**Tail module for a 533 mm autonomous underwater vehicle**

**Who and why**
- We survey cables and pipelines with vehicles that we build and repair ourselves. We need a bolt-on tail that steers and drives them, and that our field crews can service.
- 30 a year.

**What it fits**
- Hull face Ø533 with eight M6 threads on Ø511, the first 22.5° from the top.
- Locating lip, 500 mm outside, 3 mm thick, under 5 mm long; one Ø6 pin at the top, 257.5 mm from the axis.
- The vehicle leaves 80 mm free ahead of the face, on the axis, for the electrical connection: 300 V DC, 4.8 kW, 22 A at most, CAN and an enable line.

**Targets**
- In transit, fins centred: at most 1,200 mm long, through a 620 mm square opening.
- At most 125 kg in air.
- Sea water to 200 m, IP68; missions of up to 24 h.
- Steers at 3 m/s ahead and 2 m/s astern. Fins turn at least 25° each way at 15°/s. One fin may see 220 N at 3 m/s.
- Still steers with one fin dead.
- At least 800 N of thrust at standstill; the structure bears 1,320 N.
- Blade tips guarded during recovery.
- If commands or the enable line fail, propulsion stops and its supply falls below 60 V within 5 s.

**Service**
- A fin drive is changed from outside.
- The propeller's wearing parts and the corrosion protection are changed without opening the motor.
- Every dry space can be leak-tested before the tail goes on the vehicle.

**Cost and maker**
- €45,000 each, parts and labour; €15,000 for all tooling.
- Made by a small machine shop. Its largest lathe swings 300 mm.

# The design

**What 200 m and 3 m/s ask**

At 200 m the water presses with 1,025 × 9.81 × 200 = 2.0 MPa. That sizes the shell and both bulkheads, and pushes on every shaft that leaves the dry space. The other cases are 220 N on a fin, 1,320 N of thrust, and a fin jammed against its own motor.

**An X of four separate fins**

In a 620 mm square, an upright cross can reach only 310 mm from the axis. The hull's radius at the fin shafts is 216 mm, so about 90 mm of blade is left. An X uses the corners: tips at radius 377 give 157 mm of blade and still fit a 562 mm square. All four fins also share each turn, 4 × 220 × cos 45° = 622 N against 440 N from two fins of a cross.

Ganging fins in pairs would save two drives, but a dead drive would then take two fins with it. Each fin gets its own drive, and any three can still make pitch, yaw and roll.

**How much torque a fin needs**

At the load's height the chord is 350 mm, and the shaft lies 104 mm behind the nose. Ahead, the force acts near the quarter chord, 17 mm from the shaft: 220 × 0.017 = 3.7 N m. Astern the flow comes from the tail and the lever grows to 158 mm. At 2 m/s the force is 220 × 4/9 = 98 N, so 15.5 N m. A stalled fin, pushed at mid-chord, needs about 16 N m.

A frameless motor of 0.45 N m through a 100:1 strain wave gear at 80 % gives about 35 N m, and the gear set is rated for 40 N m. The rest covers seal friction. At 20°/s the motor turns at only 333 r/min. A planetary gear would bring play to the fin. The strain wave set has little, and lets a rod pass through the hollow rotor, so that the sensor reads the fin itself.

**Four drives that meet in the middle**

Each drive is a radial module that enters from outside: bearings, gear, motor, then a round driver board. The board's inner face is 48 mm from the hull's axis and its radius is 38 mm, so four modules do not touch.

Two 7205 B bearings stand back to back and act as if 48 mm apart. The fin's force, about 110 mm beyond the outer support, loads the inner one with 220 × 110 / 48 = 504 N. Sea pressure also pushes the Ø22 shaft inward with about 760 N, which angular contact bearings can take. The shaft only swings slowly, so two X-rings can seal it.

The shaft runs through the acetal fin to a steel plate in its tip. A wedge with 5° flanks, drawn in by an M6 screw, joins the two without play. It is reached from outside, and an M8 in the same hole jacks the plate off.

**A dry shell ahead, a flooded tail behind**

Only the forward cone, and the propeller motor with its shaft and inner coupling, are dry. The fairing round the motor has eight slots, and the water in it cools the motor through long missions.

The cone's wall thins from about 19 mm behind its front ring to 10 mm, where the radius is 249 mm, and on to 8 mm aft. Its hoop stress at the 10 mm wall is about 2 × 249 / 10 = 50 MPa. Both bulkheads have their flanges on the wet side, so depth presses them onto their seats and the screws only hold them in place. The front one carries 2 × π × 230² = 330 kN, on eight ribs 66 mm deep.

**A propeller without a moving seal**

A rotary seal at 900 r/min and 2 MPa would wear, and leak into the motor. A magnetic coupling drives through a closed titanium can instead. It slips near 105 N m, 1.5 times the drive's 69 N m peak, so it carries all that the motor gives and slips only if a line stops the blades with a jerk.

The can's wall is 1.2 mm. It buckles at about 0.92 × 105,000 × (1.2/39.6)^2.5 × 39.6/121 = 5 MPa, 2.5 times the pressure at depth. The coupling's two rotors are 2.8 mm apart, wall included.

The propeller runs on phenolic bushes lubricated by the sea. They rub on hard-chromed sleeves, never on the can: the outer magnet ring clears it by 1 mm, and the front bush allows 0.35 mm. The ahead face carries 1,320 N on about 3,480 mm², 0.38 MPa.

**Duct, vanes and motor**

For 800 N at standstill through the ring between Ø280 and Ø116, the water must leave at √(800 / (1,025 × 0.051)) = 3.9 m/s. That takes 1.6 kW without losses. An open propeller of the same disc needs 1.4 times as much and leaves its tips bare. So the propeller, Ø275, runs in a duct on five vanes.

The direct-drive motor gives 42 N m at 900 r/min, which is 4.0 kW. No gearbox is needed. Peak torque is for starting and fouling: at full speed it would be 6.5 kW at the shaft, which with losses passes 22 A.

**What €15,000 of tooling allows**

The cone and fairing are too wide for the lathe. A billet for the cone would weigh 290 kg. Both are sand cast in A356 from simple patterns, heat treated, and milled only at their seats; the vane ring is cast too. Round aluminium parts under 300 mm are turned from 6061.

Moulds for fins and duct would eat the tooling money at 120 fins and 60 duct halves a year, so these are milled from acetal. The duct is two identical halves. The propeller is investment cast in 316, because its blades curve both ways.

Wet aluminium is painted, except the motor's housing and end cap. Two zinc discs in the aft cone and a zinc ring on the propeller protect the metal.

**Supply, stop and leads**

Motors, gear sets, coupling magnets, bearings, converter, contactor, thruster drive and connectors are bought. The connector has four 10 A contacts for each pole. An isolated 300 W converter feeds the 24 V side, where four fins draw at most 4 × 2.5 × 24 = 240 W.

When commands or the enable line fail, the contactor opens. A changeover relay then lays the pre-charge resistor across the drive's supply, so one resistor both charges and empties it. All leads run inside. Service loops let each module be plugged in before it is pushed home.

**Building and servicing it**

The fin drives are tested on the bench and screwed into the cone. The aft bulkhead follows, then the front one with its boards. The fairing goes on, and the thruster is built on the aft cone and screwed in as a unit. Vane ring, can, journal sleeve, propeller and duct follow; the fins come last.

To change a fin drive, the crew takes off the fin, undoes six M5 screws, jacks the flange out with two more and unplugs the lead.

**Check against the brief**

- Vehicle interface: met at face, lip and pin, with eight M6 holes on Ø511, a recess of Ø500 × 5 mm and a Ø6 hole 257.5 mm from the axis. The connector with its locking sleeve stands 57 mm ahead of the face; whether the vehicle's plug and cable fit in the other 23 mm is to be tested.
- Size: met, 1,083 mm long and 562 mm square. At 30° the fins span about 710 mm, so they must be centred in transit.
- Mass: about 113 kg by estimate; to be weighed.
- 200 m, IP68: to be tested; the cone is proved at 3 MPa. The stress round its four fin ports has still to be worked out.
- 24 h missions: bush wear and motor heat to be tested.
- Fin travel and speed: met, 30° and 20°/s.
- Steering at 3 m/s ahead and 2 m/s astern: met on torque, 16 N m at most against 35; 220 N bends the fin shaft with about 23 MPa, against a yield of 205.
- One fin dead: met by layout if it stands near the middle; control to be tested. Not met if it sticks at full travel: to cancel its side force and roll, each of the other three must give as much, and nothing is left to steer with. A way to centre it, or less travel at speed, must be worked out.
- Thrust: about 950 N estimated; to be tested. 1,320 N ahead: met, with 0.38 MPa on the bush and about 4 MPa in the can's wall. With the water's 2 MPa, the can's 6.6 mm end sees 1.24 × 2.3 × (39/6.6)² = 100 MPa; titanium yields at 275.
- Supply: 4.8 kW and 22 A to be tested. The drive has to be set to draw at most 14.5 A, 4.35 kW at 300 V. The converter, at 90 %, adds up to 0.33 kW, which makes 4.7 kW and 15.6 A.
- Guarded tips: met, though a thin line can still enter between the vanes.
- Propulsion stops: by contactor and the drive's safe-torque-off input; to be tested.
- Below 60 V in 5 s: about 3 s estimated with the propeller at rest; to be tested. Not met under way: at 3 m/s the water can turn the propeller, of 330 mm pitch, at up to 3 / 0.33 × 60 = 545 r/min, and a motor made for 900 r/min on 300 V then feeds back up to about 180 V. A relay must part two of the motor's three leads from its drive when the contactor opens. It has to carry the current of 69 N m, and the drive, the connector's nut and the slack of the leads leave no plain place for it in the end cap's 30 mm. The relay, its place and its leads have still to be worked out.
- Fin drive changed from outside: met, as all behind its flange passes the Ø84 port. The leak test afterwards needs the tail off the vehicle.
- Propeller parts and zincs: met. The bushes are bonded into the propeller, so they are replaced at the bench. The journal sleeve has five M5 screws of its own, into the vane ring. If it shared the can's, each change would open the motor and a leak test would have to follow. The can's five screws have their heads in blind pockets under the sleeve, so they stay in when it comes off, and nobody can undo them by mistake while it is on. With the sleeve off their heads lie open, and the crew must leave them alone.
- Leak tests: met, one vacuum port for each dry space. The front one is reached only with the tail off the vehicle.
- Cost and tooling: not costed. Sand castings, milled acetal and a bought thruster drive serve them. Both must be priced against €45,000 and €15,000 before release.
- Lathe: met, the widest turned part is the aft bulkhead, Ø280. The front one, Ø491, is milled.

Weak spots: a fin jammed at 60 N m puts an estimated 215 MPa into the tip plate, above the 205 MPa yield of 316, and the foot of the shaft's wedge reaches yield too, so there is no reserve. 316 can also pit under the shaft seals. Plate and shaft must change to a steel that stands both, such as super duplex with a yield of 550 MPa. The fins have no brake. Eddy currents heat the can by an amount still to be measured.

The model that follows doesn't have the relay in the motor's leads, the stronger steel or an answer to a fin stuck at full travel yet. We can't release the tail until all three are settled.

design.py (build123d, millimetres) builds the pieces and their assembly, and ends with product, the parts list, where each made piece names the folder of its shop programs. Part 1 of 4:

FILE: design.py
"""Tail module of a 533 mm autonomous underwater vehicle: four fins in an X and a ducted thruster.

Round pieces are built about their own Z axis. Along the hull, Z points aft and a station is the distance from the
front face; angles run from the top. In a fin drive, Z points out along the fin shaft and X points aft.
An outline is half a section, as points (r, z); a third number is the radius of the arc that leads to that point.
"""
import functools
import math
from typing import NamedTuple

from build123d import *


class Bolts(NamedTuple):
    """A bolt circle: thread size, radius, number of holes and the angle of the first."""
    size: float
    r: float
    count: int
    first: float = 0

    @property
    def points(self):
        return [polar(self.r, self.first + k * 360 / self.count) for k in range(self.count)]


def polar(r, angle):
    return r * math.cos(math.radians(angle)), r * math.sin(math.radians(angle))


def corners(length, width, x=0, y=0):
    return [(x + i * length / 2, y + j * width / 2) for i, j in ((1, 1), (-1, 1), (-1, -1), (1, -1))]


# ---- Shop standards
PITCH = {3: 0.5, 4: 0.7, 5: 0.8, 6: 1, 8: 1.25, 10: 1.5}
TAP_DRILL = {3: 2.5, 4: 3.3, 5: 4.2, 6: 5, 8: 6.8, 10: 8.5}
CLEARANCE = {3: 3.4, 4: 4.5, 5: 5.5, 6: 6.6, 8: 9}
COUNTERBORE = {3: 6, 4: 8, 5: 9.5, 6: 11}
THREAD_DEPTH = {size: 2 * size + 2 * pitch for size, pitch in PITCH.items()}
HEAD = {3: (5.5, 2.5), 4: (7, 3), 5: (8.5, 4), 6: (10, 5), 8: (13, 6)}  # ISO 4762: head and key
DRILL_POINT, HSS_POINT = 140, 118
EDGE, FINE_EDGE = 0.5, 0.3
LEAD_R, LEAD_L = 1, 2.5  # the lead-in that a seal passes
PLAY, SLIP, CLOSE, BOND, TIGHT = 0.05, 0.02, 0.004, 0.03, 0.003  # a side: sealed spigots, pilots, the seats of gear set and coupling, bonded seats, journals of bearings
HULL_PLAY = 0.1  # a side, of the spigots in the tail cone: the anodising of bore and spigot takes 0.04 of it
CORD, SQUEEZE, GLAND = 3, 0.2, 1.25  # O-rings: cord, squeeze, groove width in cords
FIN_BEARING, MOTOR_BEARING, THRUSTER_BEARING = (25, 52, 15, 36.1), (15, 24, 5, 17.9), (25, 52, 15, 33.6)  # 7205 B, 6802, 6205
WAVE_SPRING = (22, 25.6, 0.5, 2)  # for a 52 mm bearing: radii, strip, room
SERRATED = {5: (5.3, 9, 0.6), 6: (6.4, 10, 0.7)}  # bonding washers: bore, outside, thickness


def point_length(d, angle=DRILL_POINT):
    return d / 2 / math.tan(math.radians(angle / 2))


# ---- Hull line
AXIS_HEIGHT = 281
HULL_R, HULL_END_R, HULL_ARC = 266.5, 70, 3800
FAIRING_AT, AFT_CONE_AT, NECK_AT, VANES_AT = 485, 656, 755, 772


def on_arc(start, end, radius, z, inset=0):
    """The radius at z of a surface that bulges from the point `start` to the point `end`, or of one that lies `inset` under it."""
    half = math.dist(start, end) / 2
    reach = math.sqrt(radius ** 2 - half ** 2) / (2 * half)
    centre = (start[0] + end[0]) / 2 - reach * (end[1] - start[1]), (start[1] + end[1]) / 2 - reach * (start[0] - end[0])
    return centre[0] + math.sqrt((radius - inset) ** 2 - (z - centre[1]) ** 2)


def hull_r(station, inset=0):
    return on_arc((HULL_R, 0), (HULL_END_R, NECK_AT), HULL_ARC, station, inset)


# ---- Tail cone
CONE_WALL, CONE_AFT_WALL = 10, 8  # it thickens toward the large end, as hoop stress and feeding ask
HAUNCH_AT, HAUNCH_R = 415, 141  # a haunch leads the aft bulkhead's 90 kN into the shell, at under 60 MPa
HOST_BOLTS, HOST_POCKET, HOST_SEAT = Bolts(6, 255.5, 8, 22.5), 12, 33
FIN_AT, FIN_ANGLES = 267.5, (45, 135, 225, 315)
REGISTER_R, REGISTER, KEY_PIN, KEY_PIN_AT = 250, 5, (6, 12), polar(257.5, -FIN_ANGLES[0])  # take the vehicle's spigot and, at the top, its one pin
FRONT_RECESS_R, FRONT_FLANGE, FRONT_BORE_R, FRONT_RING, FRONT_ROOM_R, FRONT_ROOM_END = 246, 16, 230, 38, 241, 103
FRONT_BOLTS = Bolts(5, 238, 16, 11.25)
AFT_BORE_R, AFT_RING = 120, 24
AFT_BOLTS = Bolts(5, 130, 8)
PORT_D, PORT_BOLTS = 114, Bolts(5, 50, 6, 30)
PORT_SEAT, PORT_FLOOR, PORT_BORE, BOSS_D, CAST_FILLET = 190, 168, 84, 148, 4
DOWEL_D, DOWEL_L, DOWEL_SEAT, DOWEL_ROOM, PORT_DOWEL = 4, 10, 6, (4.2, 5.5), polar(PORT_BOLTS.r, 120)

# ---- Front bulkhead
FRONT_THICK, FRONT_WEB, FRONT_HEAD_SEAT = 66, 9, 5.5
RIBS, RIB_WIDTH, RIB_FILLET, BAYS = 8, 18, 16, ((55, 125), (135, 221))  # 150 MPa at most at 200 m, so that nothing yields at the proof pressure
RIB_END_R = 205  # screws go into the ribs out here, where these hardly bend
FRONT_CORD, FRONT_SEALS, JACK_BOLTS = 4, (24, 33), Bolts(6, FRONT_BOLTS.r, 2, 90)
STEM_D, STEM_PITCH, STEM_HOLE, STEM_WALL, NUT_ROOM_D = 20, 1.5, 20.5, 20, 46  # wet-mate connector, M20 x 1.5
VENT_AT, VENT_SIZE, VENT_THREAD, VENT_RECESS_D, VENT_RECESS = polar(217, 0), 10, 14, 20, 6  # where a rib spreads into the rim
PROBE_AT, PROBE_SIZE, PROBE_OFFSET, PROBE_SCREW = polar(RIB_END_R, 180), (24, 10, 4), 7, 3
EARTH_AT, EARTH_SIZE, EARTH_SCREW, EARTH_THREAD = (0, -RIB_END_R), (10, 14, 12), 4, 6.5  # its own screw, in a bare spot on a rib
FRONT_OUTLINE = [(STEM_HOLE / 2, 0), (FRONT_RECESS_R - 0.3, 0), (FRONT_RECESS_R - 0.3, FRONT_FLANGE), (FRONT_BORE_R - HULL_PLAY, FRONT_FLANGE),
                 (FRONT_BORE_R - HULL_PLAY, FRONT_THICK), (NUT_ROOM_D / 2, FRONT_THICK), (NUT_ROOM_D / 2, STEM_WALL), (STEM_HOLE / 2, STEM_WALL)]

# ---- Tray and boards
TRAY_SIZE, TRAY_CORNER, TRAY_THICK, TRAY_HOLE = 324, 30, 3, 50
TRAY_BOLTS = Bolts(5, RIB_END_R, 4, 45), Bolts(5, 45, 4, 45)
TRAY_FACE = FRONT_THICK + TRAY_THICK
BOARD_THICK, BOARD_HOLE, BOARD_CORNER, BOARD_MARGIN, POST_D, POST_L = 1.6, 3.2, 3, 5, 4.2, 12
BOARD_AT = FRONT_THICK + POST_L
POWER_SIZE, POWER_AT = (84, 130), (100, 0)
POWER_HOLES = corners(POWER_SIZE[0] - 2 * BOARD_MARGIN, POWER_SIZE[1] - 2 * BOARD_MARGIN) + [(0, 0)]
POWER_PLUGS = {"host plus": (-30, 42), "host minus": (-30, -22), "contactor in": (28, -12), "contactor out": (28, -42),
               "thruster plus": (4, -54), "thruster minus": (-30, -42), "converter": (-30, 2), "pre-charge": (-4, 20)}
CONTROLLER_SIZE, CONTROLLER_AT = (104, 72), (0, 120)
CONTROLLER_HOLES = corners(CONTROLLER_SIZE[0] - 2 * BOARD_MARGIN, CONTROLLER_SIZE[1] - 2 * BOARD_MARGIN) + [(0, -14)]
CONTROLLER_PLUGS = {"fin 1": (30, -28), "fin 2": (-30, -28), "fin 3": (-10, -28), "fin 4": (10, -28), "supply": (-44, 4),
                    "host": (30, 29), "thruster": (10, 29), "contactor": (45, -6), "pre-charge": (19, -5), "probe": (-8, 29)}
POSTS = [(at[0] + x, at[1] + y) for at, holes in ((POWER_AT, POWER_HOLES), (CONTROLLER_AT, CONTROLLER_HOLES)) for x, y in holes]
CONVERTER_SIZE, CONVERTER_AT, CONVERTER_HOLES, FOOT = (64, 160, 28), (-95, 0), corners(50, 148), 3
CONTACTOR_D, CONTACTOR_H, CONTACTOR_AT, CONTACTOR_HOLES = 40, 46, (15, -118), [(27, 0), (-27, 0)]
RELAY_SIZE, RELAY_AT, RELAY_HOLES = (30, 60, 32), (-55, -122), [(0, 24), (0, -24)]
STUD_D, STUD_L = 4, 12
CORE_D, CLAMPS, CLAMP_BORE, CLAMP_WALL, CLAMP_WIDTH, CLAMP_FOOT = 4.5, [(-18, 40), (80, -108)], 11, 1.5, 10, 13  # each grips four cables
STUDS = [(at[0] + x, at[1] + y) for at, holes in ((CONVERTER_AT, CONVERTER_HOLES), (CONTACTOR_AT, CONTACTOR_HOLES), (RELAY_AT, RELAY_HOLES)) for x, y in holes]
STUDS += [(x + CLAMP_FOOT, y) for x, y in CLAMPS]

# ---- Aft bulkhead: a cup that leaves room for the thruster's lead
AFT_FLANGE_R, AFT_FLANGE, CUP_R, CUP_DEPTH, CUP_FLOOR, AFT_SEALS = 140, 6, 110, 52, 15, (-7, -16)
PENETRATOR_RISE, PENETRATOR_REACH, PENETRATOR_STEM, AFT_LEAD_AT, AFT_JACKS = 24, 26, 27, (-50, 0), Bolts(6, AFT_BOLTS.r, 2, 22.5)
AFT_BULKHEAD_OUTLINE = [
    (0, -CUP_DEPTH - CUP_FLOOR), (AFT_BORE_R - LEAD_R, -CUP_DEPTH - CUP_FLOOR), (AFT_BORE_R - LEAD_R, -AFT_RING - LEAD_L), (AFT_BORE_R - HULL_PLAY, -AFT_RING),
    (AFT_BORE_R - HULL_PLAY, 0), (AFT_FLANGE_R - 2 * PLAY, 0), (AFT_FLANGE_R - 2 * PLAY, AFT_FLANGE),
    (CUP_R, AFT_FLANGE), (CUP_R, 5 - CUP_DEPTH), (CUP_R - 5, -CUP_DEPTH, -5), (0, -CUP_DEPTH)]

# ---- Fairing
FAIRING_L = AFT_CONE_AT - FAIRING_AT
FAIRING_WALL, FAIRING_RING, FAIRING_BORE_R = 6, 13, 90.2
FAIRING_BOLTS, FAIRING_SEAT = Bolts(6, 150, 8, 22.5), 12.5
SLOT_WIDTH, SLOT_FROM, SLOT_TO, SLOT_CORNER = 12, 22, 154, 3.5
SLOT_RISE = hull_r(FAIRING_AT + SLOT_FROM) - hull_r(FAIRING_AT + SLOT_TO)
SLOT_L = math.hypot(SLOT_TO - SLOT_FROM, SLOT_RISE)
SLOT_PLANE = Plane((hull_r(FAIRING_AT + SLOT_TO) + SLOT_RISE / 2, 0, (SLOT_FROM + SLOT_TO) / 2), (-SLOT_RISE, 0, SLOT_TO - SLOT_FROM), (SLOT_TO - SLOT_FROM, 0, SLOT_RISE))

# ---- Aft cone and neck ring
AFT_CONE_L, NECK_L, NECK_END_R = NECK_AT - AFT_CONE_AT, VANES_AT - NECK_AT, 63.5
AFT_CONE_BOLTS, AFT_CONE_POCKET, AFT_CONE_SEAT = Bolts(5, 97.5, 12, 15), 10, 10
SOCKET_R, SOCKET_DEPTH, HOUSING_BOLTS = 84, 20, Bolts(6, 50, 6)  # a key reaches these screws through the stator's bore
HOLLOW_R, HOLLOW_DEPTH, NECK_SPIGOT_R, NECK_SPIGOT = 41, 64, 35, 20
ANODE_AT, ANODE_ANGLES, SKIN_LEAN, ANODE_POCKET = 722, (240, 300), 20, (54, 11)  # sunk in the starboard side, and changed from outside
ANODE_D, ANODE_H, ANODE_SEAT, ANODE_SCREW = 50, 10, 4, 5
TEST_PORT_AT, TEST_PORT_ANGLE, TEST_PORT_WAY = 706, 270, 48  # between the anodes: the closed thruster is leak-tested from outside


def cone_seat(station, angle, depth):
    """The floor of a pocket in the aft cone's skin."""
    return Rot(0, 0, angle) * Pos(hull_r(station), 0, station - AFT_CONE_AT) * Rot(0, 90 - SKIN_LEAN, 0) * Pos(0, 0, -depth)


ANODE_SEATS = [cone_seat(ANODE_AT, angle, ANODE_POCKET[1]) for angle in ANODE_ANGLES]
TEST_PORT_SEAT = cone_seat(TEST_PORT_AT, TEST_PORT_ANGLE, VENT_RECESS)
VANE_COUNT, FIRST_VANE = 5, 67
NECK_BOLTS, NECK_SEAT, CAN_BOLTS = Bolts(5, 47.5, VANE_COUNT, 36), 10, Bolts(5, 47.5, VANE_COUNT)
NECK_SCREWS = NECK_BOLTS._replace(first=NECK_BOLTS.first + FIRST_VANE)  # as the aft cone has them
NOSE_R, NOSE_END, NOSE_LIP, NECK_SEALS, NOSE_SEALS = 39, 95, 3, (-6, -13), (78, 87)
LIP_R = 22  # bears on the outer ring of a 6205
AFT_CONE_OUTLINE = [
    (SOCKET_R + LEAD_R, 0), (hull_r(AFT_CONE_AT), 0), (HULL_END_R, AFT_CONE_L, HULL_ARC),
    (NECK_SPIGOT_R + LEAD_R, AFT_CONE_L), (NECK_SPIGOT_R, AFT_CONE_L - LEAD_L), (NECK_SPIGOT_R, HOLLOW_DEPTH), (HOLLOW_R, HOLLOW_DEPTH),
    (HOLLOW_R, SOCKET_DEPTH), (SOCKET_R, SOCKET_DEPTH), (SOCKET_R, LEAD_L)]
NECK_OUTLINE = [
    (THRUSTER_BEARING[1] / 2 + LEAD_R, -NECK_SPIGOT), (NECK_SPIGOT_R - PLAY, -NECK_SPIGOT), (NECK_SPIGOT_R - PLAY, 0), (HULL_END_R, 0), (NECK_END_R, NECK_L),
    (NOSE_R - PLAY, NECK_L), (NOSE_R - PLAY, NOSE_END), (LIP_R, NOSE_END), (LIP_R, NOSE_END - NOSE_LIP), (THRUSTER_BEARING[1] / 2, NOSE_END - NOSE_LIP),
    (THRUSTER_BEARING[1] / 2, NOSE_END - 20), (THRUSTER_BEARING[1] / 2 + LEAD_R, NOSE_END - 20 - LEAD_L)]

# ---- Thruster
HOUSING_AT, HOUSING_R, HOUSING_FLANGE, HOUSING_SEALS = 490, 90, 12, (-6, -13.5)
HOUSING_L = AFT_CONE_AT + SOCKET_DEPTH - HOUSING_AT
STATOR_R, STATOR_BORE_R, STACK_AT, STACK_L, END_TURNS = 80, 58, 553, 90, 12
ROTOR_R, ROTOR_BORE_R, HUB_BORE_R, HUB_CUP, HUB_LIP, HUB_HOLES = 57, 47, 15, 50, 3, Bolts(16, 30.5, 6, 30)
MOUTH_R, CAP_BOLTS, CAP_THICK, CAP_SPIGOT, CAP_ROOM_R, CAP_SEALS = 81, Bolts(5, 85.5, 8, 22.5), 12, 30, 73, (7, 15)
CAP_JACKS, CAP_EARTH_AT = Bolts(5, CAP_BOLTS.r, 2), (30, 49)
CAP_LEAD_AT, DRIVE_AT, DRIVE_SIZE, DRIVE_HOLES = (45, 0), (-15, 0), (56, 84, 24), corners(46, 76)
PLATE_AT, PLATE_THICK, PLATE_PLAY, PLATE_BOSS_R, PLATE_WAYS, WAY_BORE = HOUSING_AT + CAP_SPIGOT, 8, 0.3, 33, Bolts(22, 60, 4), 9  # the motor's plugs pass a way
PLATE_PIN_AT, PLATE_PIN_L = polar(77, 135), 24  # it finds the plate before the cap's seals enter, and keeps it from turning
PLATE_PROBE = Rot(0, 0, 200) * Pos(73, 0) * Rot(0, 0, 90)  # the middle of the leak probe, whose tip lies at the lowest point of the dry room
PLATE_PROBE_AT = tuple((PLATE_PROBE * Pos(PROBE_OFFSET, 0)).position)[:2]
PLATE_DRAIN_AT, PLATE_DRAIN, STATOR_DRAIN = polar(74, 165), 5, (6, 3)  # a hole and the stack's notch let water from either end reach the probe
SHAFT_AT, SHAFT_R = 526, 17.5
COUPLING_AT, COUPLING_L, COUPLING_R, COUPLING_BORE_R, COUPLING_HUB = 853, 96, 38.4, 11, 52
SHAFT_L = COUPLING_AT + COUPLING_HUB - 2 - SHAFT_AT
HUB_SHOULDER = STACK_AT + STACK_L + HUB_LIP - SHAFT_AT
AFT_SHOULDER = NECK_AT + NOSE_END - NOSE_LIP - THRUSTER_BEARING[2] - SHAFT_AT
SPACER_AT, SHOULDER_R = SHAFT_AT + AFT_SHOULDER + THRUSTER_BEARING[2], 16
SPACER_L = COUPLING_AT - SPACER_AT  # the end screw clamps coupling, spacer and bearing to the shaft's shoulder; the journal ends 1 short
HUB_CLIP = (30, 28.6, 1.5)  # DIN 471: shaft, groove, thickness
HUB_CLIP_AT = STACK_AT + HUB_CUP - SHAFT_AT
HUB_KEY, COUPLING_KEY = (8, 7, 32, 4), (6, 6, 40, 3.5)  # DIN 6885: width, height, length, depth in the shaft
HUB_KEY_AT, COUPLING_KEY_AT = (HUB_CLIP_AT + HUB_SHOULDER) / 2, SHAFT_L - 25
END_SCREW, WASHER_R, WASHER_THICK = 8, 20, 4
MOUTH_DEPTH = CAP_SPIGOT + PLATE_THICK + PLATE_PLAY
HOUSING_OUTLINE = [
    (MOUTH_R + LEAD_R, 0), (HOUSING_R, 0), (HOUSING_R, HOUSING_L - SOCKET_DEPTH - EDGE), (SOCKET_R - PLAY, HOUSING_L - SOCKET_DEPTH - EDGE), (SOCKET_R - PLAY, HOUSING_L),
    (HOLLOW_R, HOUSING_L), (HOLLOW_R, HOUSING_L - HOUSING_FLANGE), (STATOR_R - 2, HOUSING_L - HOUSING_FLANGE), (STATOR_R - 2, STACK_AT + STACK_L - HOUSING_AT),
    (STATOR_R, STACK_AT + STACK_L - HOUSING_AT), (STATOR_R, MOUTH_DEPTH), (MOUTH_R, MOUTH_DEPTH), (MOUTH_R, LEAD_L)]
END_CAP_OUTLINE = [(0, -CAP_THICK), (HOUSING_R, -CAP_THICK), (HOUSING_R, 0), (MOUTH_R - PLAY, 0), (MOUTH_R - PLAY, CAP_SPIGOT),
                   (CAP_ROOM_R, CAP_SPIGOT), (CAP_ROOM_R, 3), (CAP_ROOM_R - 3, 0, -3), (0, 0)]
BORE_CLIP = (52, 55, 2)  # DIN 472: bore, groove, thickness
PLATE_SEAT, BORE_CLIP_AT = SHAFT_AT - WAVE_SPRING[3] - PLATE_AT, SHAFT_AT + THRUSTER_BEARING[2] + 0.4 - PLATE_AT
PLATE_END = BORE_CLIP_AT + 6
PLATE_OUTLINE = [
    (LIP_R, 0), (MOUTH_R - SLIP, 0), (MOUTH_R - SLIP, PLATE_THICK),
    (PLATE_BOSS_R, PLATE_THICK), (PLATE_BOSS_R, PLATE_END), (THRUSTER_BEARING[1] / 2, PLATE_END), (THRUSTER_BEARING[1] / 2, PLATE_SEAT), (LIP_R, PLATE_SEAT)]
JOURNAL_R = THRUSTER_BEARING[0] / 2 + TIGHT
SHAFT_OUTLINE = [
    (0, 0), (JOURNAL_R, 0), (JOURNAL_R, THRUSTER_BEARING[2]), (HUB_BORE_R - SLIP, THRUSTER_BEARING[2]), (HUB_BORE_R - SLIP, HUB_SHOULDER), (SHAFT_R, HUB_SHOULDER),
    (SHAFT_R, AFT_SHOULDER - 2), (SHOULDER_R, AFT_SHOULDER - 2), (SHOULDER_R, AFT_SHOULDER), (JOURNAL_R, AFT_SHOULDER), (JOURNAL_R, COUPLING_AT - 1 - SHAFT_AT),
    (COUPLING_BORE_R - CLOSE, COUPLING_AT - 1 - SHAFT_AT), (COUPLING_BORE_R - CLOSE, SHAFT_L), (0, SHAFT_L)]
SPACER_OUTLINE = [(JOURNAL_R + PLAY, 0), (SHOULDER_R, 0), (SHOULDER_R, SPACER_L), (JOURNAL_R + PLAY, SPACER_L)]
ROTOR_HUB_OUTLINE = [
    (ROTOR_BORE_R - 6, 0), (ROTOR_BORE_R - BOND, 0), (ROTOR_BORE_R - BOND, STACK_L), (ROTOR_BORE_R + 2, STACK_L), (ROTOR_BORE_R + 2, STACK_L + HUB_LIP),
    (HUB_BORE_R, STACK_L + HUB_LIP), (HUB_BORE_R, HUB_CUP), (ROTOR_BORE_R - 6, HUB_CUP)]
WASHER_OUTLINE = [(CLEARANCE[END_SCREW] / 2, 0), (WASHER_R, 0), (WASHER_R, WASHER_THICK), (CLEARANCE[END_SCREW] / 2, WASHER_THICK)]

# ---- Vane ring and duct
HUB_R, FLARE_L, FLARE_ARC = 58, 40, 148
VANE_HUB_L, VANE_CHORD, VANE_THICK, VANE_TAIL, VANE_SKEW, ROOT_FILLET = 66, 43, 10, 3.5, 8, 3
VANE_NOSE, VANE_SWEEP = 793, 9.5
DUCT_AT, DUCT_L, DUCT_R, DUCT_END_R, DUCT_ARC, DUCT_NOSE = 802, 193, 170.5, 144.5, 720, 3
SEAM_ANGLE, SEAM_WIDTH, SEAM_DEPTH = 54, 1, 0.8
THROAT_R, THROAT_AT, BELL_ARC, RIM_R, RIM_AT, RIM_PLAY = 140, 858, 70, 163, 809, 0.3
DUCT_BOLTS, DUCT_SEAT, INSERT_L = Bolts(4, 153, 10, 18), 841, 8
DUCT_PINS = ((154, 75), (149, 135))
CAN_AT, CAN_FLANGE_R, CAN_FLANGE, CAN_WALL, CAN_DEPTH, SPINDLE_R = 826, 54, 4, 1.2, 125, 12.5
CAN_R, BONDING_SEAT_D = NOSE_R + CAN_WALL, COUNTERBORE[CAN_BOLTS.size]


def bell_r(station):
    """The radius of the duct's inlet."""
    return THROAT_R + BELL_ARC - math.sqrt(BELL_ARC ** 2 - (THROAT_AT - station) ** 2)


VANE_HUB_OUTLINE = [(NOSE_R, 0), (NECK_END_R, 0), (HUB_R, FLARE_L, -FLARE_ARC), (HUB_R, VANE_HUB_L),
                    (CAN_FLANGE_R + 0.2, VANE_HUB_L), (CAN_FLANGE_R + 0.2, CAN_AT - VANES_AT), (NOSE_R, CAN_AT - VANES_AT)]
RIM_OUTLINE = [(bell_r(RIM_AT), RIM_AT - VANES_AT, BELL_ARC), (RIM_R, RIM_AT - VANES_AT), (RIM_R, THROAT_AT - VANES_AT), (THROAT_R, THROAT_AT - VANES_AT)]
RECESS_R, DUCT_STEP = RIM_R + RIM_PLAY, THROAT_AT - DUCT_AT
DUCT_OUTLINE = [
    (RECESS_R + DUCT_NOSE, 0, DUCT_NOSE), (DUCT_R - DUCT_NOSE, 0), (DUCT_R, DUCT_NOSE, DUCT_NOSE), (DUCT_END_R, DUCT_L, DUCT_ARC),
    (THROAT_R, DUCT_L), (THROAT_R, DUCT_STEP), (RECESS_R, DUCT_STEP), (RECESS_R, DUCT_NOSE)]

# ---- Propeller: four blades, Kaplan outline, right-handed
PROPELLER_AT, PROPELLER_R, PROPELLER_PITCH, BLADES, BLADE_AT, BLADE_EDGE = 840, 137.5, 330, 4, 60, 2
BLADE_ROWS = ((38, 32, 16), (64, 46, 13), (90, 57, 9.5), (116, 67, 6), (142, 75, 3.5))  # distance out, half width, thickness along the shaft
PROPELLER_BORE_R, RING_SEAT, WEB_AT, HUB_END, HUB_END_R, BOSS_END, BUSH_R = 52, COUPLING_AT + COUPLING_L - PROPELLER_AT, 127, 132, 52.5, 152, 19
BOSS_THREAD, BOSS_PITCH, RELIEF = 60, 1.5, 3
RING_BOLTS, RING_HEAD_SEAT, RING_POCKET, RING_GAP = Bolts(4, 47.5, 4, 45), 127, 7.5, 1
WEB_ROOM_R = CAN_R + 2
PROPELLER_OUTLINE = [
    (PROPELLER_BORE_R, 0), (HUB_R, 0), (HUB_R, RING_SEAT), (HUB_END_R, HUB_END, 55), (BOSS_THREAD / 2, HUB_END), (BOSS_THREAD / 2, BOSS_END - BOSS_PITCH),
    (BOSS_THREAD / 2 - BOSS_PITCH, BOSS_END), (BUSH_R, BOSS_END), (BUSH_R, WEB_AT), (WEB_ROOM_R, WEB_AT), (WEB_ROOM_R, RING_SEAT), (PROPELLER_BORE_R, RING_SEAT)]

# ---- The propeller's bearings: phenolic bushes on hard-chromed wear parts, so that nothing rubs on the can
BUSH_L, JOURNAL_BUSH_L, WATER_PLAY, FLOAT = 11, 10, 0.15, 0.4
SWELL = 0.2  # a side, on top of the running play: the journal bush's wall grows by up to 2 % in long immersion
CHROME = 0.03  # journals are drawn as ground, this much a side under the size that the plating gives them
AHEAD_FLANGE, ASTERN_FLANGE = (39, 4), (27, 3)  # radius, thickness: 1320 N ahead press with 0.4 MPa
SLEEVE_AT, JOURNAL_SLEEVE_R, SLEEVE_FLANGE, SLEEVE_SEAT = CAN_AT + CAN_FLANGE, 42.25, 8, 2.5
SLEEVE_BOLTS = Bolts(5, CAN_BOLTS.r, VANE_COUNT, 36)  # between the can's screws, which stay in and keep the motor closed when the sleeve comes off
DISC_THICK, LINER_R, RETAINER_R, RETAINER_THICK = 5, 15, 26, 5
DISC_PIN, DISC_PIN_AT, DISC_PIN_ROOM, RETAINER_PIN_AT = (3, 6), (30, 0), (3.1, 3.2), (8.5, 0)
JOURNAL_GROOVES, THRUST_GROOVES = Bolts(6, JOURNAL_SLEEVE_R - 1, 6), Bolts(3, LINER_R - 0.3, 6)  # width, place and number of the water grooves, which cross the flanges half deep
CAN_L = PROPELLER_AT + WEB_AT - AHEAD_FLANGE[1] - FLOAT - DISC_THICK - CAN_AT
RETAINER_AT = PROPELLER_AT + BOSS_END + ASTERN_FLANGE[1] + FLOAT
LINER_L, SPINDLE_END = RETAINER_AT - CAN_AT - CAN_L, RETAINER_AT - 0.5 - CAN_AT  # the spindle ends short, so that the retainer clamps the collar
JOURNAL_SLEEVE_L = PROPELLER_AT + JOURNAL_BUSH_L + FLOAT - SLEEVE_AT
CAN_OUTLINE = [
    (NOSE_R + LEAD_R, 0), (CAN_FLANGE_R, 0), (CAN_FLANGE_R, CAN_FLANGE), (CAN_R, CAN_FLANGE), (CAN_R, CAN_L), (SPINDLE_R - SLIP, CAN_L), (SPINDLE_R - SLIP, SPINDLE_END),
    (0, SPINDLE_END), (0, CAN_DEPTH), (NOSE_R, CAN_DEPTH), (NOSE_R, LEAD_L)]
JOURNAL_SLEEVE_OUTLINE = [(CAN_R + SLIP, 0), (CAN_FLANGE_R, 0), (CAN_FLANGE_R, SLEEVE_FLANGE), (JOURNAL_SLEEVE_R - CHROME, SLEEVE_FLANGE),
                          (JOURNAL_SLEEVE_R - CHROME, JOURNAL_SLEEVE_L), (CAN_R + SLIP, JOURNAL_SLEEVE_L)]
THRUST_COLLAR_OUTLINE = [(SPINDLE_R, 0), (AHEAD_FLANGE[0] + 1, 0), (AHEAD_FLANGE[0] + 1, DISC_THICK), (LINER_R - CHROME, DISC_THICK), (LINER_R - CHROME, LINER_L),
                         (SPINDLE_R, LINER_L)]
RETAINER_OUTLINE = [(CLEARANCE[END_SCREW] / 2, 0), (RETAINER_R, 0), (RETAINER_R, RETAINER_THICK), (CLEARANCE[END_SCREW] / 2, RETAINER_THICK)]
JOURNAL_BUSH_R = JOURNAL_SLEEVE_R + WATER_PLAY + SWELL
JOURNAL_BUSH_OUTLINE = [(JOURNAL_BUSH_R, 0), (PROPELLER_BORE_R - BOND, 0), (PROPELLER_BORE_R - BOND, JOURNAL_BUSH_L), (JOURNAL_BUSH_R, JOURNAL_BUSH_L)]


def flanged_bush_outline(r, flange):
    return [(LINER_R + WATER_PLAY, -flange), (r, -flange), (r, 0), (BUSH_R - BOND, 0), (BUSH_R - BOND, BUSH_L), (LINER_R + WATER_PLAY, BUSH_L)]


# ---- Hub cap, and the zinc ring that it presses on the propeller
HUB_TAIL_L, HUB_CAP_END_R, HUB_CAP_ARC, HUB_CAP_CORNER = 54, 25, 600, 3.5
HUB_ANODE_L = 8
HUB_CAP_AT, HUB_CAP_L = PROPELLER_AT + HUB_END + HUB_ANODE_L, HUB_TAIL_L - HUB_ANODE_L
HUB_CAP_R = on_arc((HUB_END_R, 0), (HUB_CAP_END_R + 3, HUB_TAIL_L - 2), HUB_CAP_ARC, HUB_ANODE_L)
HUB_CAP_THREAD_L, HUB_CAP_ROOM, FLUSH_D, HEAD_ROOM_D, HEAD_ROOM_END = 13, 22, 6, 20, 31
SET_SCREW, SET_L, SET_AT, SET_MOUTH = 5, 12, 6, 6  # locks the thread whichever way the propeller runs
SET_TOP = BOSS_THREAD / 2 + SET_L
HUB_ANODE_OUTLINE = [(BOSS_THREAD / 2 + 0.2, 0), (HUB_END_R, 0), (HUB_CAP_R, HUB_ANODE_L), (BOSS_THREAD / 2 + 0.2, HUB_ANODE_L)]
HUB_CAP_OUTLINE = [
    (BOSS_THREAD / 2, 0), (HUB_CAP_R, 0), (HUB_CAP_END_R + 3, HUB_CAP_L - 2, HUB_CAP_ARC), (HUB_CAP_END_R, HUB_CAP_L, HUB_CAP_CORNER), (FLUSH_D / 2, HUB_CAP_L),
    (FLUSH_D / 2, HEAD_ROOM_END + point_length(HEAD_ROOM_D - FLUSH_D, HSS_POINT)), (HEAD_ROOM_D / 2, HEAD_ROOM_END), (HEAD_ROOM_D / 2, HUB_CAP_ROOM),
    (RETAINER_R + 2, HUB_CAP_ROOM), (RETAINER_R + 2, HUB_CAP_THREAD_L + RELIEF + 1), (BOSS_THREAD / 2, HUB_CAP_THREAD_L + RELIEF + 1)]

# ---- Fin: NACA 0012. Heights are distances from the hull's axis.
FIN_TIP, FIN_TIP_CHORD, FIN_TAIL, FIN_SWEEP, FIN_THICK, FIN_TAIL_THICK, ROOT_GAP, FIN_BASE = 377, 340, 246, 7.7, 0.12, 0.006, 4, 150
FIN_RANGE, FIN_STOP, GEAR_RATIO = 30, 33, 100
TIP_R, TIP_END_R, TIP_SCREWS, TIP_SINK = 11, 8.5, [(22, 0), (-22, 0)], 1
TIP_THICK, TIP_SEAT, TIP_CENTRE_SEAT, TIP_CENTRE_SCREW = 25, 19, 18.5, 6
TIP_SCREW, TIP_SCREW_THREAD, TIP_THREAD = 5, 13, 12
TIP_TIGHT, TIP_JACK = 0.04, 8  # the plate is pressed into the fin, this much a side; an M8 in its middle hole jacks it off the shaft
# The shaft ends in a wedge, which the middle screw (4 N m) draws tight in the plate: no play either way, and 215 MPa in the plate's walls at 60 N m
TONGUE, TONGUE_H, TONGUE_TAPER, TONGUE_DRAW, RUN_OUT = 12, 12, 5, 1.5, 4  # thickness at the pocket's mouth, height, angle of a flank, flank to spare at each end
TONGUE_POCKET, TONGUE_CORNER = (24, 9.2), 3  # each flank is milled as a pocket of this size that leans with it
TONGUE_FLANKS = [Rot(0, 0, turn) * Pos(0, TONGUE / 2) * Rot(TONGUE_TAPER, 0, 0) for turn in (0, 180)]  # Z runs up the flank from the mouth, Y out of the wedge
TIP_FLOOR = FIN_TIP - TIP_SINK - TIP_THICK
STOCK_D, THRUST_RING_R, THRUST_RING_AT, THRUST_RING_TOP = 20, 17, 208, 226

# ---- Fin drive
# Two angular contact bearings stand back to back, so that they hold the shaft 48 mm apart. The nut closes the gap that is ground between their inner rings,
# which preloads them with 300 N, and their fits add to that: a fin's 220 N tilts the shaft by 0.3 mrad, a jam by 1.1
BEARING_LOW, CARTRIDGE_END, CARTRIDGE_TOP, CARTRIDGE_HEAD_SEAT, CARTRIDGE_SEALS = 151, 147, 40, 6, (-7, -15)
PORT_JACKS, PORT_JACK_THREAD = Bolts(5, PORT_BOLTS.r, 2), 10  # under the fin
BEARING_TOP, SEAT_TIGHT = BEARING_LOW + 2 * FIN_BEARING[2], 0.016  # an N6 seat: the cartridge is warmed to 80 C to take or free the rings
FIN_JOURNAL_R, FIN_SEAT_R, OUTER_LIP_R = FIN_BEARING[0] / 2, FIN_BEARING[1] / 2 - SEAT_TIGHT, 20.5
BEARING_NUT, BEARING_NUT_SLOT, BEARING_NUT_PITCH = (38, 32, 7), (5, 2), 1.5  # DIN 981 KM5: outside, face, thickness; width and depth of its slots
NUT_TOP = BEARING_TOP + BEARING_NUT[2]
SEAL_R, SEAL_LAND_AT = 11, NUT_TOP + 0.5  # bearings and nut pass freely over the seal land
X_CORD, X_RING_R, X_GLAND, X_GLANDS, BACKUP_THICK, GREASE_WELL = 2.62, 13.3, 4.4, (3.2, 13.4), 1.4, (8.3, 2.5)  # AS568-118, squeezed 11 %
GEAR_AT, COLLAR_R, FLEX_PILOT_R, FLEX_PILOT, FLEX_BOSS, FLEX_BOLTS = 128, 18, 8, 2.5, 3, Bolts(5, 12, 8, 22.5)  # strain wave gear, size 20: 8 M5 on 24, 12 M3 on 62
FLEX_THREAD = 8.5
BEARING_RELIEF = (BEARING_TOP - 0.75 - GEAR_AT, 2.5, FIN_JOURNAL_R - 1.15)  # middle, width, radius
SPLINE_R, SPLINE_THICK, SPLINE_TOP, SPLINE_BOLTS, SPLINE_PILOT, CUP_OUTER_R = 35, 7.5, 106.5, Bolts(3, 31, 12), 3, 25.5
STOP_PIN_D, STOP_PIN_HOLE, STOP_PIN_L, STOP_PIN_FROM, STOP_PIN_AT = 6, 5.97, 24, 2, 143.5
STOP_POCKET_R, STOP_POCKET_DEPTH, STOP_CORNER = 30, 7, 3.5
GEAR_HOUSING_R, GEAR_BOLTS, GEAR_HEAD_SEAT, GEAR_WALL = 41, Bolts(5, 34.5, 4, 45), 10, 16
MOTOR_AT = SPLINE_TOP - SPLINE_THICK
MOTOR_HOUSING_R, MOTOR_HOUSING_L, MOTOR_HEAD_SEAT, SHIELD_BOLTS, SHIELD_THICK, SHIELD_PILOT = 38, 37, 11.5, Bolts(3, 31, 4, 45), 6, 2
SERVO_R, SERVO_BORE_R, SERVO_STACK, SERVO_TURNS, SERVO_TOP, SERVO_ROTOR_R, SERVO_SEAT_R = 25, 15, 14, 4, 83, 14.5, 10
SHIELD_AT = MOTOR_AT - MOTOR_HOUSING_L
ROTOR_AT, ROTOR_SPAN, WAVE_AT, WAVE_BORE_R, WAVE_KEY, NUT_PITCH, NUT_END = 63, 25, 96.5, 6, (3, 3, 6, 1.8), 1, 114
WAVE_KEY_AT, ROTOR_HOLE, MAGNET_AT = WAVE_AT + 4.5, 6.5, 52.5
ROD_R, ROD_THREAD, ROD_THREAD_L, ROD_MAGNET, ROD_HEAD, ROD_FLATS = 2.5, 4, 8, (6, 2.5), (9, 4.5), 8  # the only magnet near the angle sensor: 50 mT
MOTOR_LEAD_AT, MOTOR_LEAD_HOLE, GROMMET_D, GROMMET_BORE, PHASE_D, STANDOFF_L = (0, 20), 5, 6, 4.4, 1.2, 6
DRIVER_AT, DRIVER_R = SHIELD_AT - SHIELD_THICK - STANDOFF_L, 38
DRIVER_PLUGS = {"bus": (-28, 0), "motor": (15, -14), "halls": (30, 5)}
MOTOR_JOURNAL_R, MOTOR_SEAT_R, MOTOR_LIP_R, MOTOR_SHOULDER_R = MOTOR_BEARING[0] / 2 + TIGHT, MOTOR_BEARING[1] / 2 + 0.01, 10.5, 8.75  # the thin outer rings sit in retaining compound
FIN_SPRING_SEAT = BEARING_TOP + WAVE_SPRING[3] - PORT_SEAT  # the spring takes up the rings' widths, and keeps them on the gear housing
CARTRIDGE_OUTLINE = [
    (FIN_SEAT_R, CARTRIDGE_END - PORT_SEAT), (GEAR_HOUSING_R, CARTRIDGE_END - PORT_SEAT), (GEAR_HOUSING_R, PORT_FLOOR - LEAD_L - PORT_SEAT),
    (PORT_BORE / 2 - HULL_PLAY, PORT_FLOOR - PORT_SEAT), (PORT_BORE / 2 - HULL_PLAY, 0), (PORT_D / 2 - 0.3, 0), (PORT_D / 2 - 0.3, CARTRIDGE_TOP),
    (THRUST_RING_R, CARTRIDGE_TOP), (THRUST_RING_R, THRUST_RING_AT - PORT_SEAT), (SEAL_R + 0.1, THRUST_RING_AT - PORT_SEAT),
    (SEAL_R + 0.1, NUT_TOP + 1 - PORT_SEAT), (OUTER_LIP_R, NUT_TOP + 1 - PORT_SEAT), (OUTER_LIP_R, FIN_SPRING_SEAT),
    (FIN_SEAT_R, FIN_SPRING_SEAT)]
FIN_SHAFT_L = TIP_FLOOR + TONGUE_H - GEAR_AT
FIN_SHAFT_OUTLINE = [
    (0, -FLEX_PILOT), (FLEX_PILOT_R - CLOSE, -FLEX_PILOT), (FLEX_PILOT_R - CLOSE, 0), (COLLAR_R, 0), (COLLAR_R, BEARING_LOW - GEAR_AT),
    (FIN_JOURNAL_R + TIGHT, BEARING_LOW - GEAR_AT), (FIN_JOURNAL_R + TIGHT, BEARING_TOP - 1 - GEAR_AT), (FIN_JOURNAL_R, BEARING_TOP - GEAR_AT),
    (FIN_JOURNAL_R, NUT_TOP - 1 - GEAR_AT), (SEAL_R - SLIP, SEAL_LAND_AT - GEAR_AT),
    (SEAL_R - SLIP, THRUST_RING_TOP - 6 - GEAR_AT), (STOCK_D / 2 - BOND, THRUST_RING_TOP - 1 - GEAR_AT), (STOCK_D / 2 - BOND, FIN_SHAFT_L), (0, FIN_SHAFT_L)]
THRUST_RING_L = THRUST_RING_TOP - THRUST_RING_AT - TONGUE_DRAW  # the wedge, not this ring, stops the fin
THRUST_RING_OUTLINE = [(SEAL_R + 0.15, 0), (THRUST_RING_R - 0.2, 0), (THRUST_RING_R - 0.2, THRUST_RING_L), (SEAL_R + 0.15, THRUST_RING_L)]
GEAR_FACE = SPLINE_TOP - CARTRIDGE_END
GEAR_HOUSING_OUTLINE = [
    (SPLINE_R, GEAR_FACE - SPLINE_PILOT), (GEAR_HOUSING_R, GEAR_FACE - SPLINE_PILOT), (GEAR_HOUSING_R, 0), (FIN_SEAT_R - CLOSE, 0), (FIN_SEAT_R - CLOSE, BEARING_LOW - CARTRIDGE_END),
    (OUTER_LIP_R, BEARING_LOW - CARTRIDGE_END), (OUTER_LIP_R, -GEAR_WALL), (CUP_OUTER_R + 2, -GEAR_WALL), (CUP_OUTER_R + 2, GEAR_FACE), (SPLINE_R, GEAR_FACE)]
MOTOR_WEB = ROTOR_AT + ROTOR_SPAN - MOTOR_AT
MOTOR_HOUSING_OUTLINE = [
    (SERVO_R, -MOTOR_HOUSING_L), (MOTOR_HOUSING_R, -MOTOR_HOUSING_L), (MOTOR_HOUSING_R, SPLINE_PILOT), (SPLINE_R, SPLINE_PILOT), (SPLINE_R, 0),
    (CUP_OUTER_R + 1.5, 0), (CUP_OUTER_R + 1.5, -4), (MOTOR_LIP_R, -4), (MOTOR_LIP_R, MOTOR_WEB + MOTOR_BEARING[2]), (MOTOR_SEAT_R, MOTOR_WEB + MOTOR_BEARING[2]),
    (MOTOR_SEAT_R, MOTOR_WEB), (SERVO_R - 1, MOTOR_WEB), (SERVO_R - 1, SERVO_TOP - MOTOR_AT), (SERVO_R, SERVO_TOP - MOTOR_AT)]
SHIELD_SEAT = ROTOR_AT - MOTOR_BEARING[2] - 0.8 - SHIELD_AT  # clear of the ring, which finds its own depth before the compound sets
SHIELD_OUTLINE = [
    (MOTOR_LIP_R, -SHIELD_THICK), (MOTOR_HOUSING_R, -SHIELD_THICK), (MOTOR_HOUSING_R, 0), (SERVO_R - SLIP, 0), (SERVO_R - SLIP, SHIELD_PILOT),
    (MOTOR_SEAT_R, SHIELD_PILOT), (MOTOR_SEAT_R, SHIELD_SEAT), (MOTOR_LIP_R, SHIELD_SEAT)]
ROTOR_SHOULDER = SERVO_TOP + 1 - ROTOR_AT
ROTOR_SHAFT_OUTLINE = [
    (ROTOR_HOLE / 2, -MOTOR_BEARING[2]), (MOTOR_JOURNAL_R, -MOTOR_BEARING[2]), (MOTOR_JOURNAL_R, 0), (MOTOR_SHOULDER_R, 0), (MOTOR_SHOULDER_R, 4), (SERVO_SEAT_R - BOND, 4),
    (SERVO_SEAT_R - BOND, ROTOR_SHOULDER), (SERVO_SEAT_R + 1.5, ROTOR_SHOULDER), (SERVO_SEAT_R + 1.5, ROTOR_SHOULDER + 2), (MOTOR_SHOULDER_R, ROTOR_SHOULDER + 2),
    (MOTOR_SHOULDER_R, ROTOR_SPAN), (MOTOR_JOURNAL_R, ROTOR_SPAN), (MOTOR_JOURNAL_R, WAVE_AT - ROTOR_AT), (WAVE_BORE_R - CLOSE, WAVE_AT - ROTOR_AT),
    (WAVE_BORE_R - CLOSE, NUT_END - 0.8 - ROTOR_AT), (WAVE_BORE_R - 0.8, NUT_END - ROTOR_AT), (ROTOR_HOLE / 2, NUT_END - ROTOR_AT)]
NUT_RELIEF = (SPLINE_TOP - ROTOR_AT + 0.5, 2, WAVE_BORE_R - 0.75)  # middle, width, radius
ROD_L = GEAR_AT - FLEX_PILOT - MAGNET_AT
ROD_OUTLINE = [(ROD_MAGNET[0] / 2 + 0.05, 0), (ROD_HEAD[0] / 2, 0), (ROD_HEAD[0] / 2, ROD_HEAD[1]), (ROD_R, ROD_HEAD[1]),
               (ROD_R, ROD_L), (ROD_THREAD / 2, ROD_L), (ROD_THREAD / 2, ROD_L + ROD_THREAD_L - 0.6),
               (ROD_THREAD / 2 - 0.6, ROD_L + ROD_THREAD_L), (0, ROD_L + ROD_THREAD_L), (0, ROD_MAGNET[1]), (ROD_MAGNET[0] / 2 + 0.05, ROD_MAGNET[1])]
ROD_RELIEF = (ROD_L + 1, 2, ROD_THREAD / 2 - 0.5)

# ---- Connector
PLUG_HEX, PLUG_BASE, PLUG_THREAD, SLEEVE_FROM, SLEEVE_L, SLEEVE_R, GRIP_R, FLUTES = 30, 10, 28, 10, 47, 18, 21.5, 10


# ======== Sketches and features that several pieces share

def broken(outline, edge):
    """The outline with a chamfer on each outer corner that is near square."""
    points = []
    for before, here, after in zip(outline[-1:] + outline[:-1], outline, outline[1:] + outline[:1]):
        at = Vector(*here[:2])
        come, go = at - Vector(*before[:2]), Vector(*after[:2]) - at
        curved = any(len(p) > 2 and abs(p[2]) < 50 for p in (here, after))
        if edge and here[0] > 0 and not curved and min(come.length, go.length) > 2.4 * edge and come.normalized().cross(go.normalized()).Z > 0.87:
            start, end = at - come.normalized() * edge, at + go.normalized() * edge
            points += [(start.X, start.Y, *here[2:]), (end.X, end.Y)]
        else:
            points.append(here)
    return points


def section(outline, edge=EDGE):
    """The sketch of an outline, ready to be revolved about Z."""
    points = broken(outline, edge)
    with BuildSketch(Plane.XZ) as sketch:
        with BuildLine():
            for start, end in zip(points[-1:] + points[:-1], points):
                if len(end) > 2:
                    RadiusArc(start[:2], end[:2], -end[2])
                else:
                    Line(start[:2], end)
        make_face()
    return sketch.sketch

def band(r0, r1, z0, z1):
    return [(r0, z0), (r1, z0), (r1, z1), (r0, z1)]


def groove(middle, width, r0, r1):
    revolve(section(band(r0, r1, middle - width / 2, middle + width / 2), 0), Axis.Z, mode=Mode.SUBTRACT)


def seal_groove(bore_r, cord=CORD):
    """Width and floor radius of the groove for an O-ring that seals in this bore."""
    return round(GLAND * cord, 1), bore_r - cord * (1 - SQUEEZE)


def seal_grooves(places, bore_r, cord=CORD):
    for z in places:
        groove(z, *seal_groove(bore_r, cord), bore_r + 0.5)


def clip_groove(clip, face):
    """Middle, width and floor radius of the groove for a circlip that lies on `face`; a negative face has the clip under it."""
    width = clip[2] + 0.1
    return abs(face) + math.copysign(width / 2, face), width, clip[1] / 2


def spots(points, z, down=False):
    """Places on the face at z, which looks up or down."""
    return [Pos(x, y, z) * Rot(180 * down, 0, 0) for x, y in points]


def sunk(d, depth, above=0):
    """A flat-bottomed hole from the face, cleared `above` it too."""
    with Locations((0, 0, -depth)):
        Cylinder(d / 2, depth + above, align=(Align.CENTER, Align.CENTER, Align.MIN), mode=Mode.SUBTRACT)


def drilled(d, depth):
    sunk(d, depth)
    with Locations(Pos(0, 0, -depth) * Rot(180, 0, 0)):
        Cone(d / 2, 0, point_length(d), align=(Align.CENTER, Align.CENTER, Align.MIN), mode=Mode.SUBTRACT)


def tapped(size, depth=None):
    depth = depth or THREAD_DEPTH[size]
    drilled(TAP_DRILL[size], depth + 2 * PITCH[size])
    sunk(size, depth)


def screw_hole(size, grip, above=0, d=None):
    """A clearance hole under the seat of a screw's head, and the counterbore above it."""
    sunk(CLEARANCE[size], grip)
    if above:
        sunk(d or COUNTERBORE[size], 0, above)


def vacuum_port(way):
    """The seat and thread of a vacuum plug, and the way on to the dry room."""
    sunk(VENT_RECESS_D, 0, VENT_RECESS + 1)
    sunk(VENT_SIZE, VENT_THREAD)
    sunk(TAP_DRILL[VENT_SIZE], way)


def keyseat(key, shaft_r, z):
    with Locations(Plane((shaft_r - key[3], 0, z), (0, 0, 1), (1, 0, 0))):
        add(make_key(key), mode=Mode.SUBTRACT)


def keyway(key, bore_r):
    """Distance from the axis to the roof of a hub's keyway."""
    return bore_r + key[1] - key[3] + 0.3


def half_thickness(u, thick, tail):
    """A symmetric four-digit NACA section of chord 1, with a blunt trailing edge."""
    return 5 * (thick - 0.3 * tail) * (0.2969 * math.sqrt(u) - 0.126 * u - 0.3516 * u ** 2 + 0.2843 * u ** 3 - 0.1036 * u ** 4) + u * tail / 2


def foil(chord, thick, tail, plane):
    """A foil section with its nose at the plane's origin."""
    side = [(chord * u, chord * half_thickness(u, thick, tail)) for u in ((1 - math.cos(math.pi * k / 32)) / 2 for k in range(33))]
    with BuildSketch(plane) as sketch:
        with BuildLine():
            skin = Spline(*side[::-1], *[(x, -y) for x, y in side[1:]])
            Line(skin @ 1, skin @ 0)
        make_face()
    return sketch.sketch


def hull_solid(inset, first, last, z=0):
    """The hull between two stations, as a fin drive whose origin is at height z sees it."""
    with BuildPart() as hull:
        revolve(section([(0, first), (hull_r(first, inset), first), (hull_r(last, inset), last, HULL_ARC - inset), (0, last)], 0), Axis.Z)
    return hull.part.moved(Plane((-FIN_AT, 0, -z), (0, 0, -1), (1, 0, 0)).location)


# ======== Hull

CONE_PORTS = [Plane((0, 0, FIN_AT), (0, 0, 1), (*polar(1, angle), 0)).location for angle in (0, 90, 180, 270)]


def cone_skin():
    return [(0, 0), (HULL_R, 0), (hull_r(FAIRING_AT), FAIRING_AT, HULL_ARC), (0, FAIRING_AT)]


def cone_room(stock=0, past=1):
    """The hollow of the tail cone, with the bosses of the fin ports standing into it."""
    ring = FAIRING_AT - AFT_RING
    with BuildPart() as room:
        revolve(section([(0, -past), (FRONT_BORE_R - stock, -past), (FRONT_BORE_R - stock, FRONT_RING), (FRONT_ROOM_R - CAST_FILLET, FRONT_RING),
                         (FRONT_ROOM_R, FRONT_RING + CAST_FILLET, CAST_FILLET), (hull_r(FRONT_ROOM_END, CONE_WALL), FRONT_ROOM_END),
                         (hull_r(HAUNCH_AT, CONE_AFT_WALL), HAUNCH_AT, HULL_ARC - CONE_WALL), (HAUNCH_R + 7, ring - 4), (HAUNCH_R, ring, 8),
                         (AFT_BORE_R - stock, ring), (AFT_BORE_R - stock, FAIRING_AT + past), (0, FAIRING_AT + past)], 0), Axis.Z)
        with Locations(*CONE_PORTS), Locations((0, 0, PORT_FLOOR)):
            sunk(BOSS_D, 0, 80)
        fillet(room.edges(Select.LAST).filter_by(GeomType.BSPLINE), CAST_FILLET)
    return room.part


def make_tail_cone():
    with BuildPart() as cone:
        revolve(Rot(0, 0, FIN_ANGLES[0]) * section(cone_skin()), Axis.Z)
        add(cone_room(), mode=Mode.SUBTRACT)
        # Seats of the two bulkheads
        revolve(section([(0, REGISTER), (FRONT_RECESS_R + EDGE, REGISTER), (FRONT_RECESS_R, REGISTER + EDGE), (FRONT_RECESS_R, FRONT_FLANGE),
                         (FRONT_BORE_R + LEAD_L * math.tan(math.pi / 6), FRONT_FLANGE), (FRONT_BORE_R, FRONT_FLANGE + LEAD_L), (0, FRONT_FLANGE + LEAD_L)], 0), Axis.Z, mode=Mode.SUBTRACT)
        with Locations((0, 0, FAIRING_AT)):
            lead_in(AFT_BORE_R)
        # Register and key of the vehicle
        revolve(section([(0, 0), (REGISTER_R + EDGE, 0), (REGISTER_R, EDGE), (REGISTER_R, REGISTER), (0, REGISTER)], 0), Axis.Z, mode=Mode.SUBTRACT)
        with Locations(*spots([KEY_PIN_AT], 0, down=True)):
            drilled(*KEY_PIN)
        with Locations(*spots(FRONT_BOLTS.points, FRONT_FLANGE, down=True), *spots(AFT_BOLTS.points, FAIRING_AT)):
            tapped(FRONT_BOLTS.size)
        with Locations(*spots(FAIRING_BOLTS.points, FAIRING_AT)):
            tapped(FAIRING_BOLTS.size)
        # Pockets for the screws into the vehicle
        with Locations(*spots(HOST_BOLTS.points, HOST_SEAT)):
            screw_hole(HOST_BOLTS.size, HOST_SEAT, 100, HOST_POCKET)
        # Fin ports
        with Locations(*CONE_PORTS), Locations((0, 0, PORT_SEAT)):
            sunk(PORT_D, 0, 50)
            sunk(PORT_BORE, PORT_SEAT - PORT_FLOOR + 1)
            lead_in(PORT_BORE / 2)
            with Locations(*PORT_BOLTS.points):
                tapped(PORT_BOLTS.size)
            with Locations(PORT_DOWEL):
                drilled(DOWEL_D, DOWEL_SEAT + 1)
        # Broken edges: the holes in the front face, and the mouths of pockets and ports
        chamfer([edge for edge in cone.faces().sort_by(Axis.Z)[0].edges() if edge.radius < HOST_POCKET], EDGE)
        skin = cone.faces().filter_by(GeomType.REVOLUTION).sort_by(SortBy.AREA)[-1]
        chamfer([edge for mouth in skin.inner_wires() for edge in mouth.edges() if edge.length > HOST_POCKET], FINE_EDGE)
    return cone.part


def lead_in(r):
    """The 30 degree mouth of a milled bore."""
    Cone(r, r + LEAD_L * math.tan(math.pi / 6), LEAD_L, align=(Align.CENTER, Align.CENTER, Align.MAX), mode=Mode.SUBTRACT)


def bay(r0, r1):
    """One pocket between the ribs of the front bulkhead."""
    half = 180 / RIBS
    apex = Vector(*polar(RIB_WIDTH / 2 / math.sin(math.radians(half)), half))
    with BuildSketch() as sketch:
        Circle(r1)
        Circle(r0, mode=Mode.SUBTRACT)
        Polygon(apex, apex + Vector(2 * r1, 0), apex + Vector(*polar(2 * r1, 2 * half)), align=None, mode=Mode.INTERSECT)
        fillet(sketch.vertices(), RIB_FILLET)
    return sketch.sketch


def make_front_bulkhead():
    with BuildPart() as bulkhead:
        revolve(section(FRONT_OUTLINE, 0), Axis.Z)
        chamfer(bulkhead.edges().filter_by(GeomType.CIRCLE).group_by(Axis.Z)[-1].sort_by(SortBy.RADIUS)[-1], 2 * EDGE)
        seal_grooves(FRONT_SEALS, FRONT_BORE_R, FRONT_CORD)
        with BuildSketch(Plane.XY.offset(FRONT_WEB)):
            with PolarLocations(0, RIBS):
                for r0, r1 in BAYS:
                    add(bay(r0, r1))
        extrude(amount=FRONT_THICK, mode=Mode.SUBTRACT)
        with Locations(*spots(FRONT_BOLTS.points, FRONT_HEAD_SEAT + 0.5, down=True)):
            screw_hole(FRONT_BOLTS.size, FRONT_FLANGE - FRONT_HEAD_SEAT, FRONT_FLANGE)
        # Two screws jack it out of its seals
        with Locations(*spots(JACK_BOLTS.points, FRONT_FLANGE)):
            sunk(JACK_BOLTS.size, FRONT_FLANGE)
        with Locations(*spots(TRAY_BOLTS[0].points + TRAY_BOLTS[1].points, FRONT_THICK)):
            tapped(TRAY_BOLTS[0].size)
        with Locations(*spots([PROBE_AT], FRONT_THICK)):
            tapped(PROBE_SCREW)
        with Locations(*spots([EARTH_AT], FRONT_THICK)):
            tapped(EARTH_SCREW, EARTH_THREAD)
        with Locations(*spots([VENT_AT], VENT_RECESS, down=True)):
            vacuum_port(FRONT_THICK)
        # All edges of the wet face are broken
        chamfer(bulkhead.faces().sort_by(Axis.Z)[0].edges(), EDGE)
    return bulkhead.part


def make_aft_bulkhead():
    with BuildPart() as bulkhead:
        revolve(section(AFT_BULKHEAD_OUTLINE), Axis.Z)
        seal_grooves(AFT_SEALS, AFT_BORE_R)
        with Locations(*spots(AFT_BOLTS.points, AFT_FLANGE)):
            screw_hole(AFT_BOLTS.size, AFT_FLANGE)
        with Locations(*spots([AFT_LEAD_AT], -CUP_DEPTH)):
            sunk(STEM_HOLE, CUP_FLOOR)
        with Locations(*spots(AFT_JACKS.points, AFT_FLANGE)):
            sunk(AFT_JACKS.size, AFT_FLANGE)
    return bulkhead.part


def fairing_skin():
    return [(0, 0), (hull_r(FAIRING_AT), 0), (hull_r(AFT_CONE_AT), FAIRING_L, HULL_ARC), (0, FAIRING_L)]
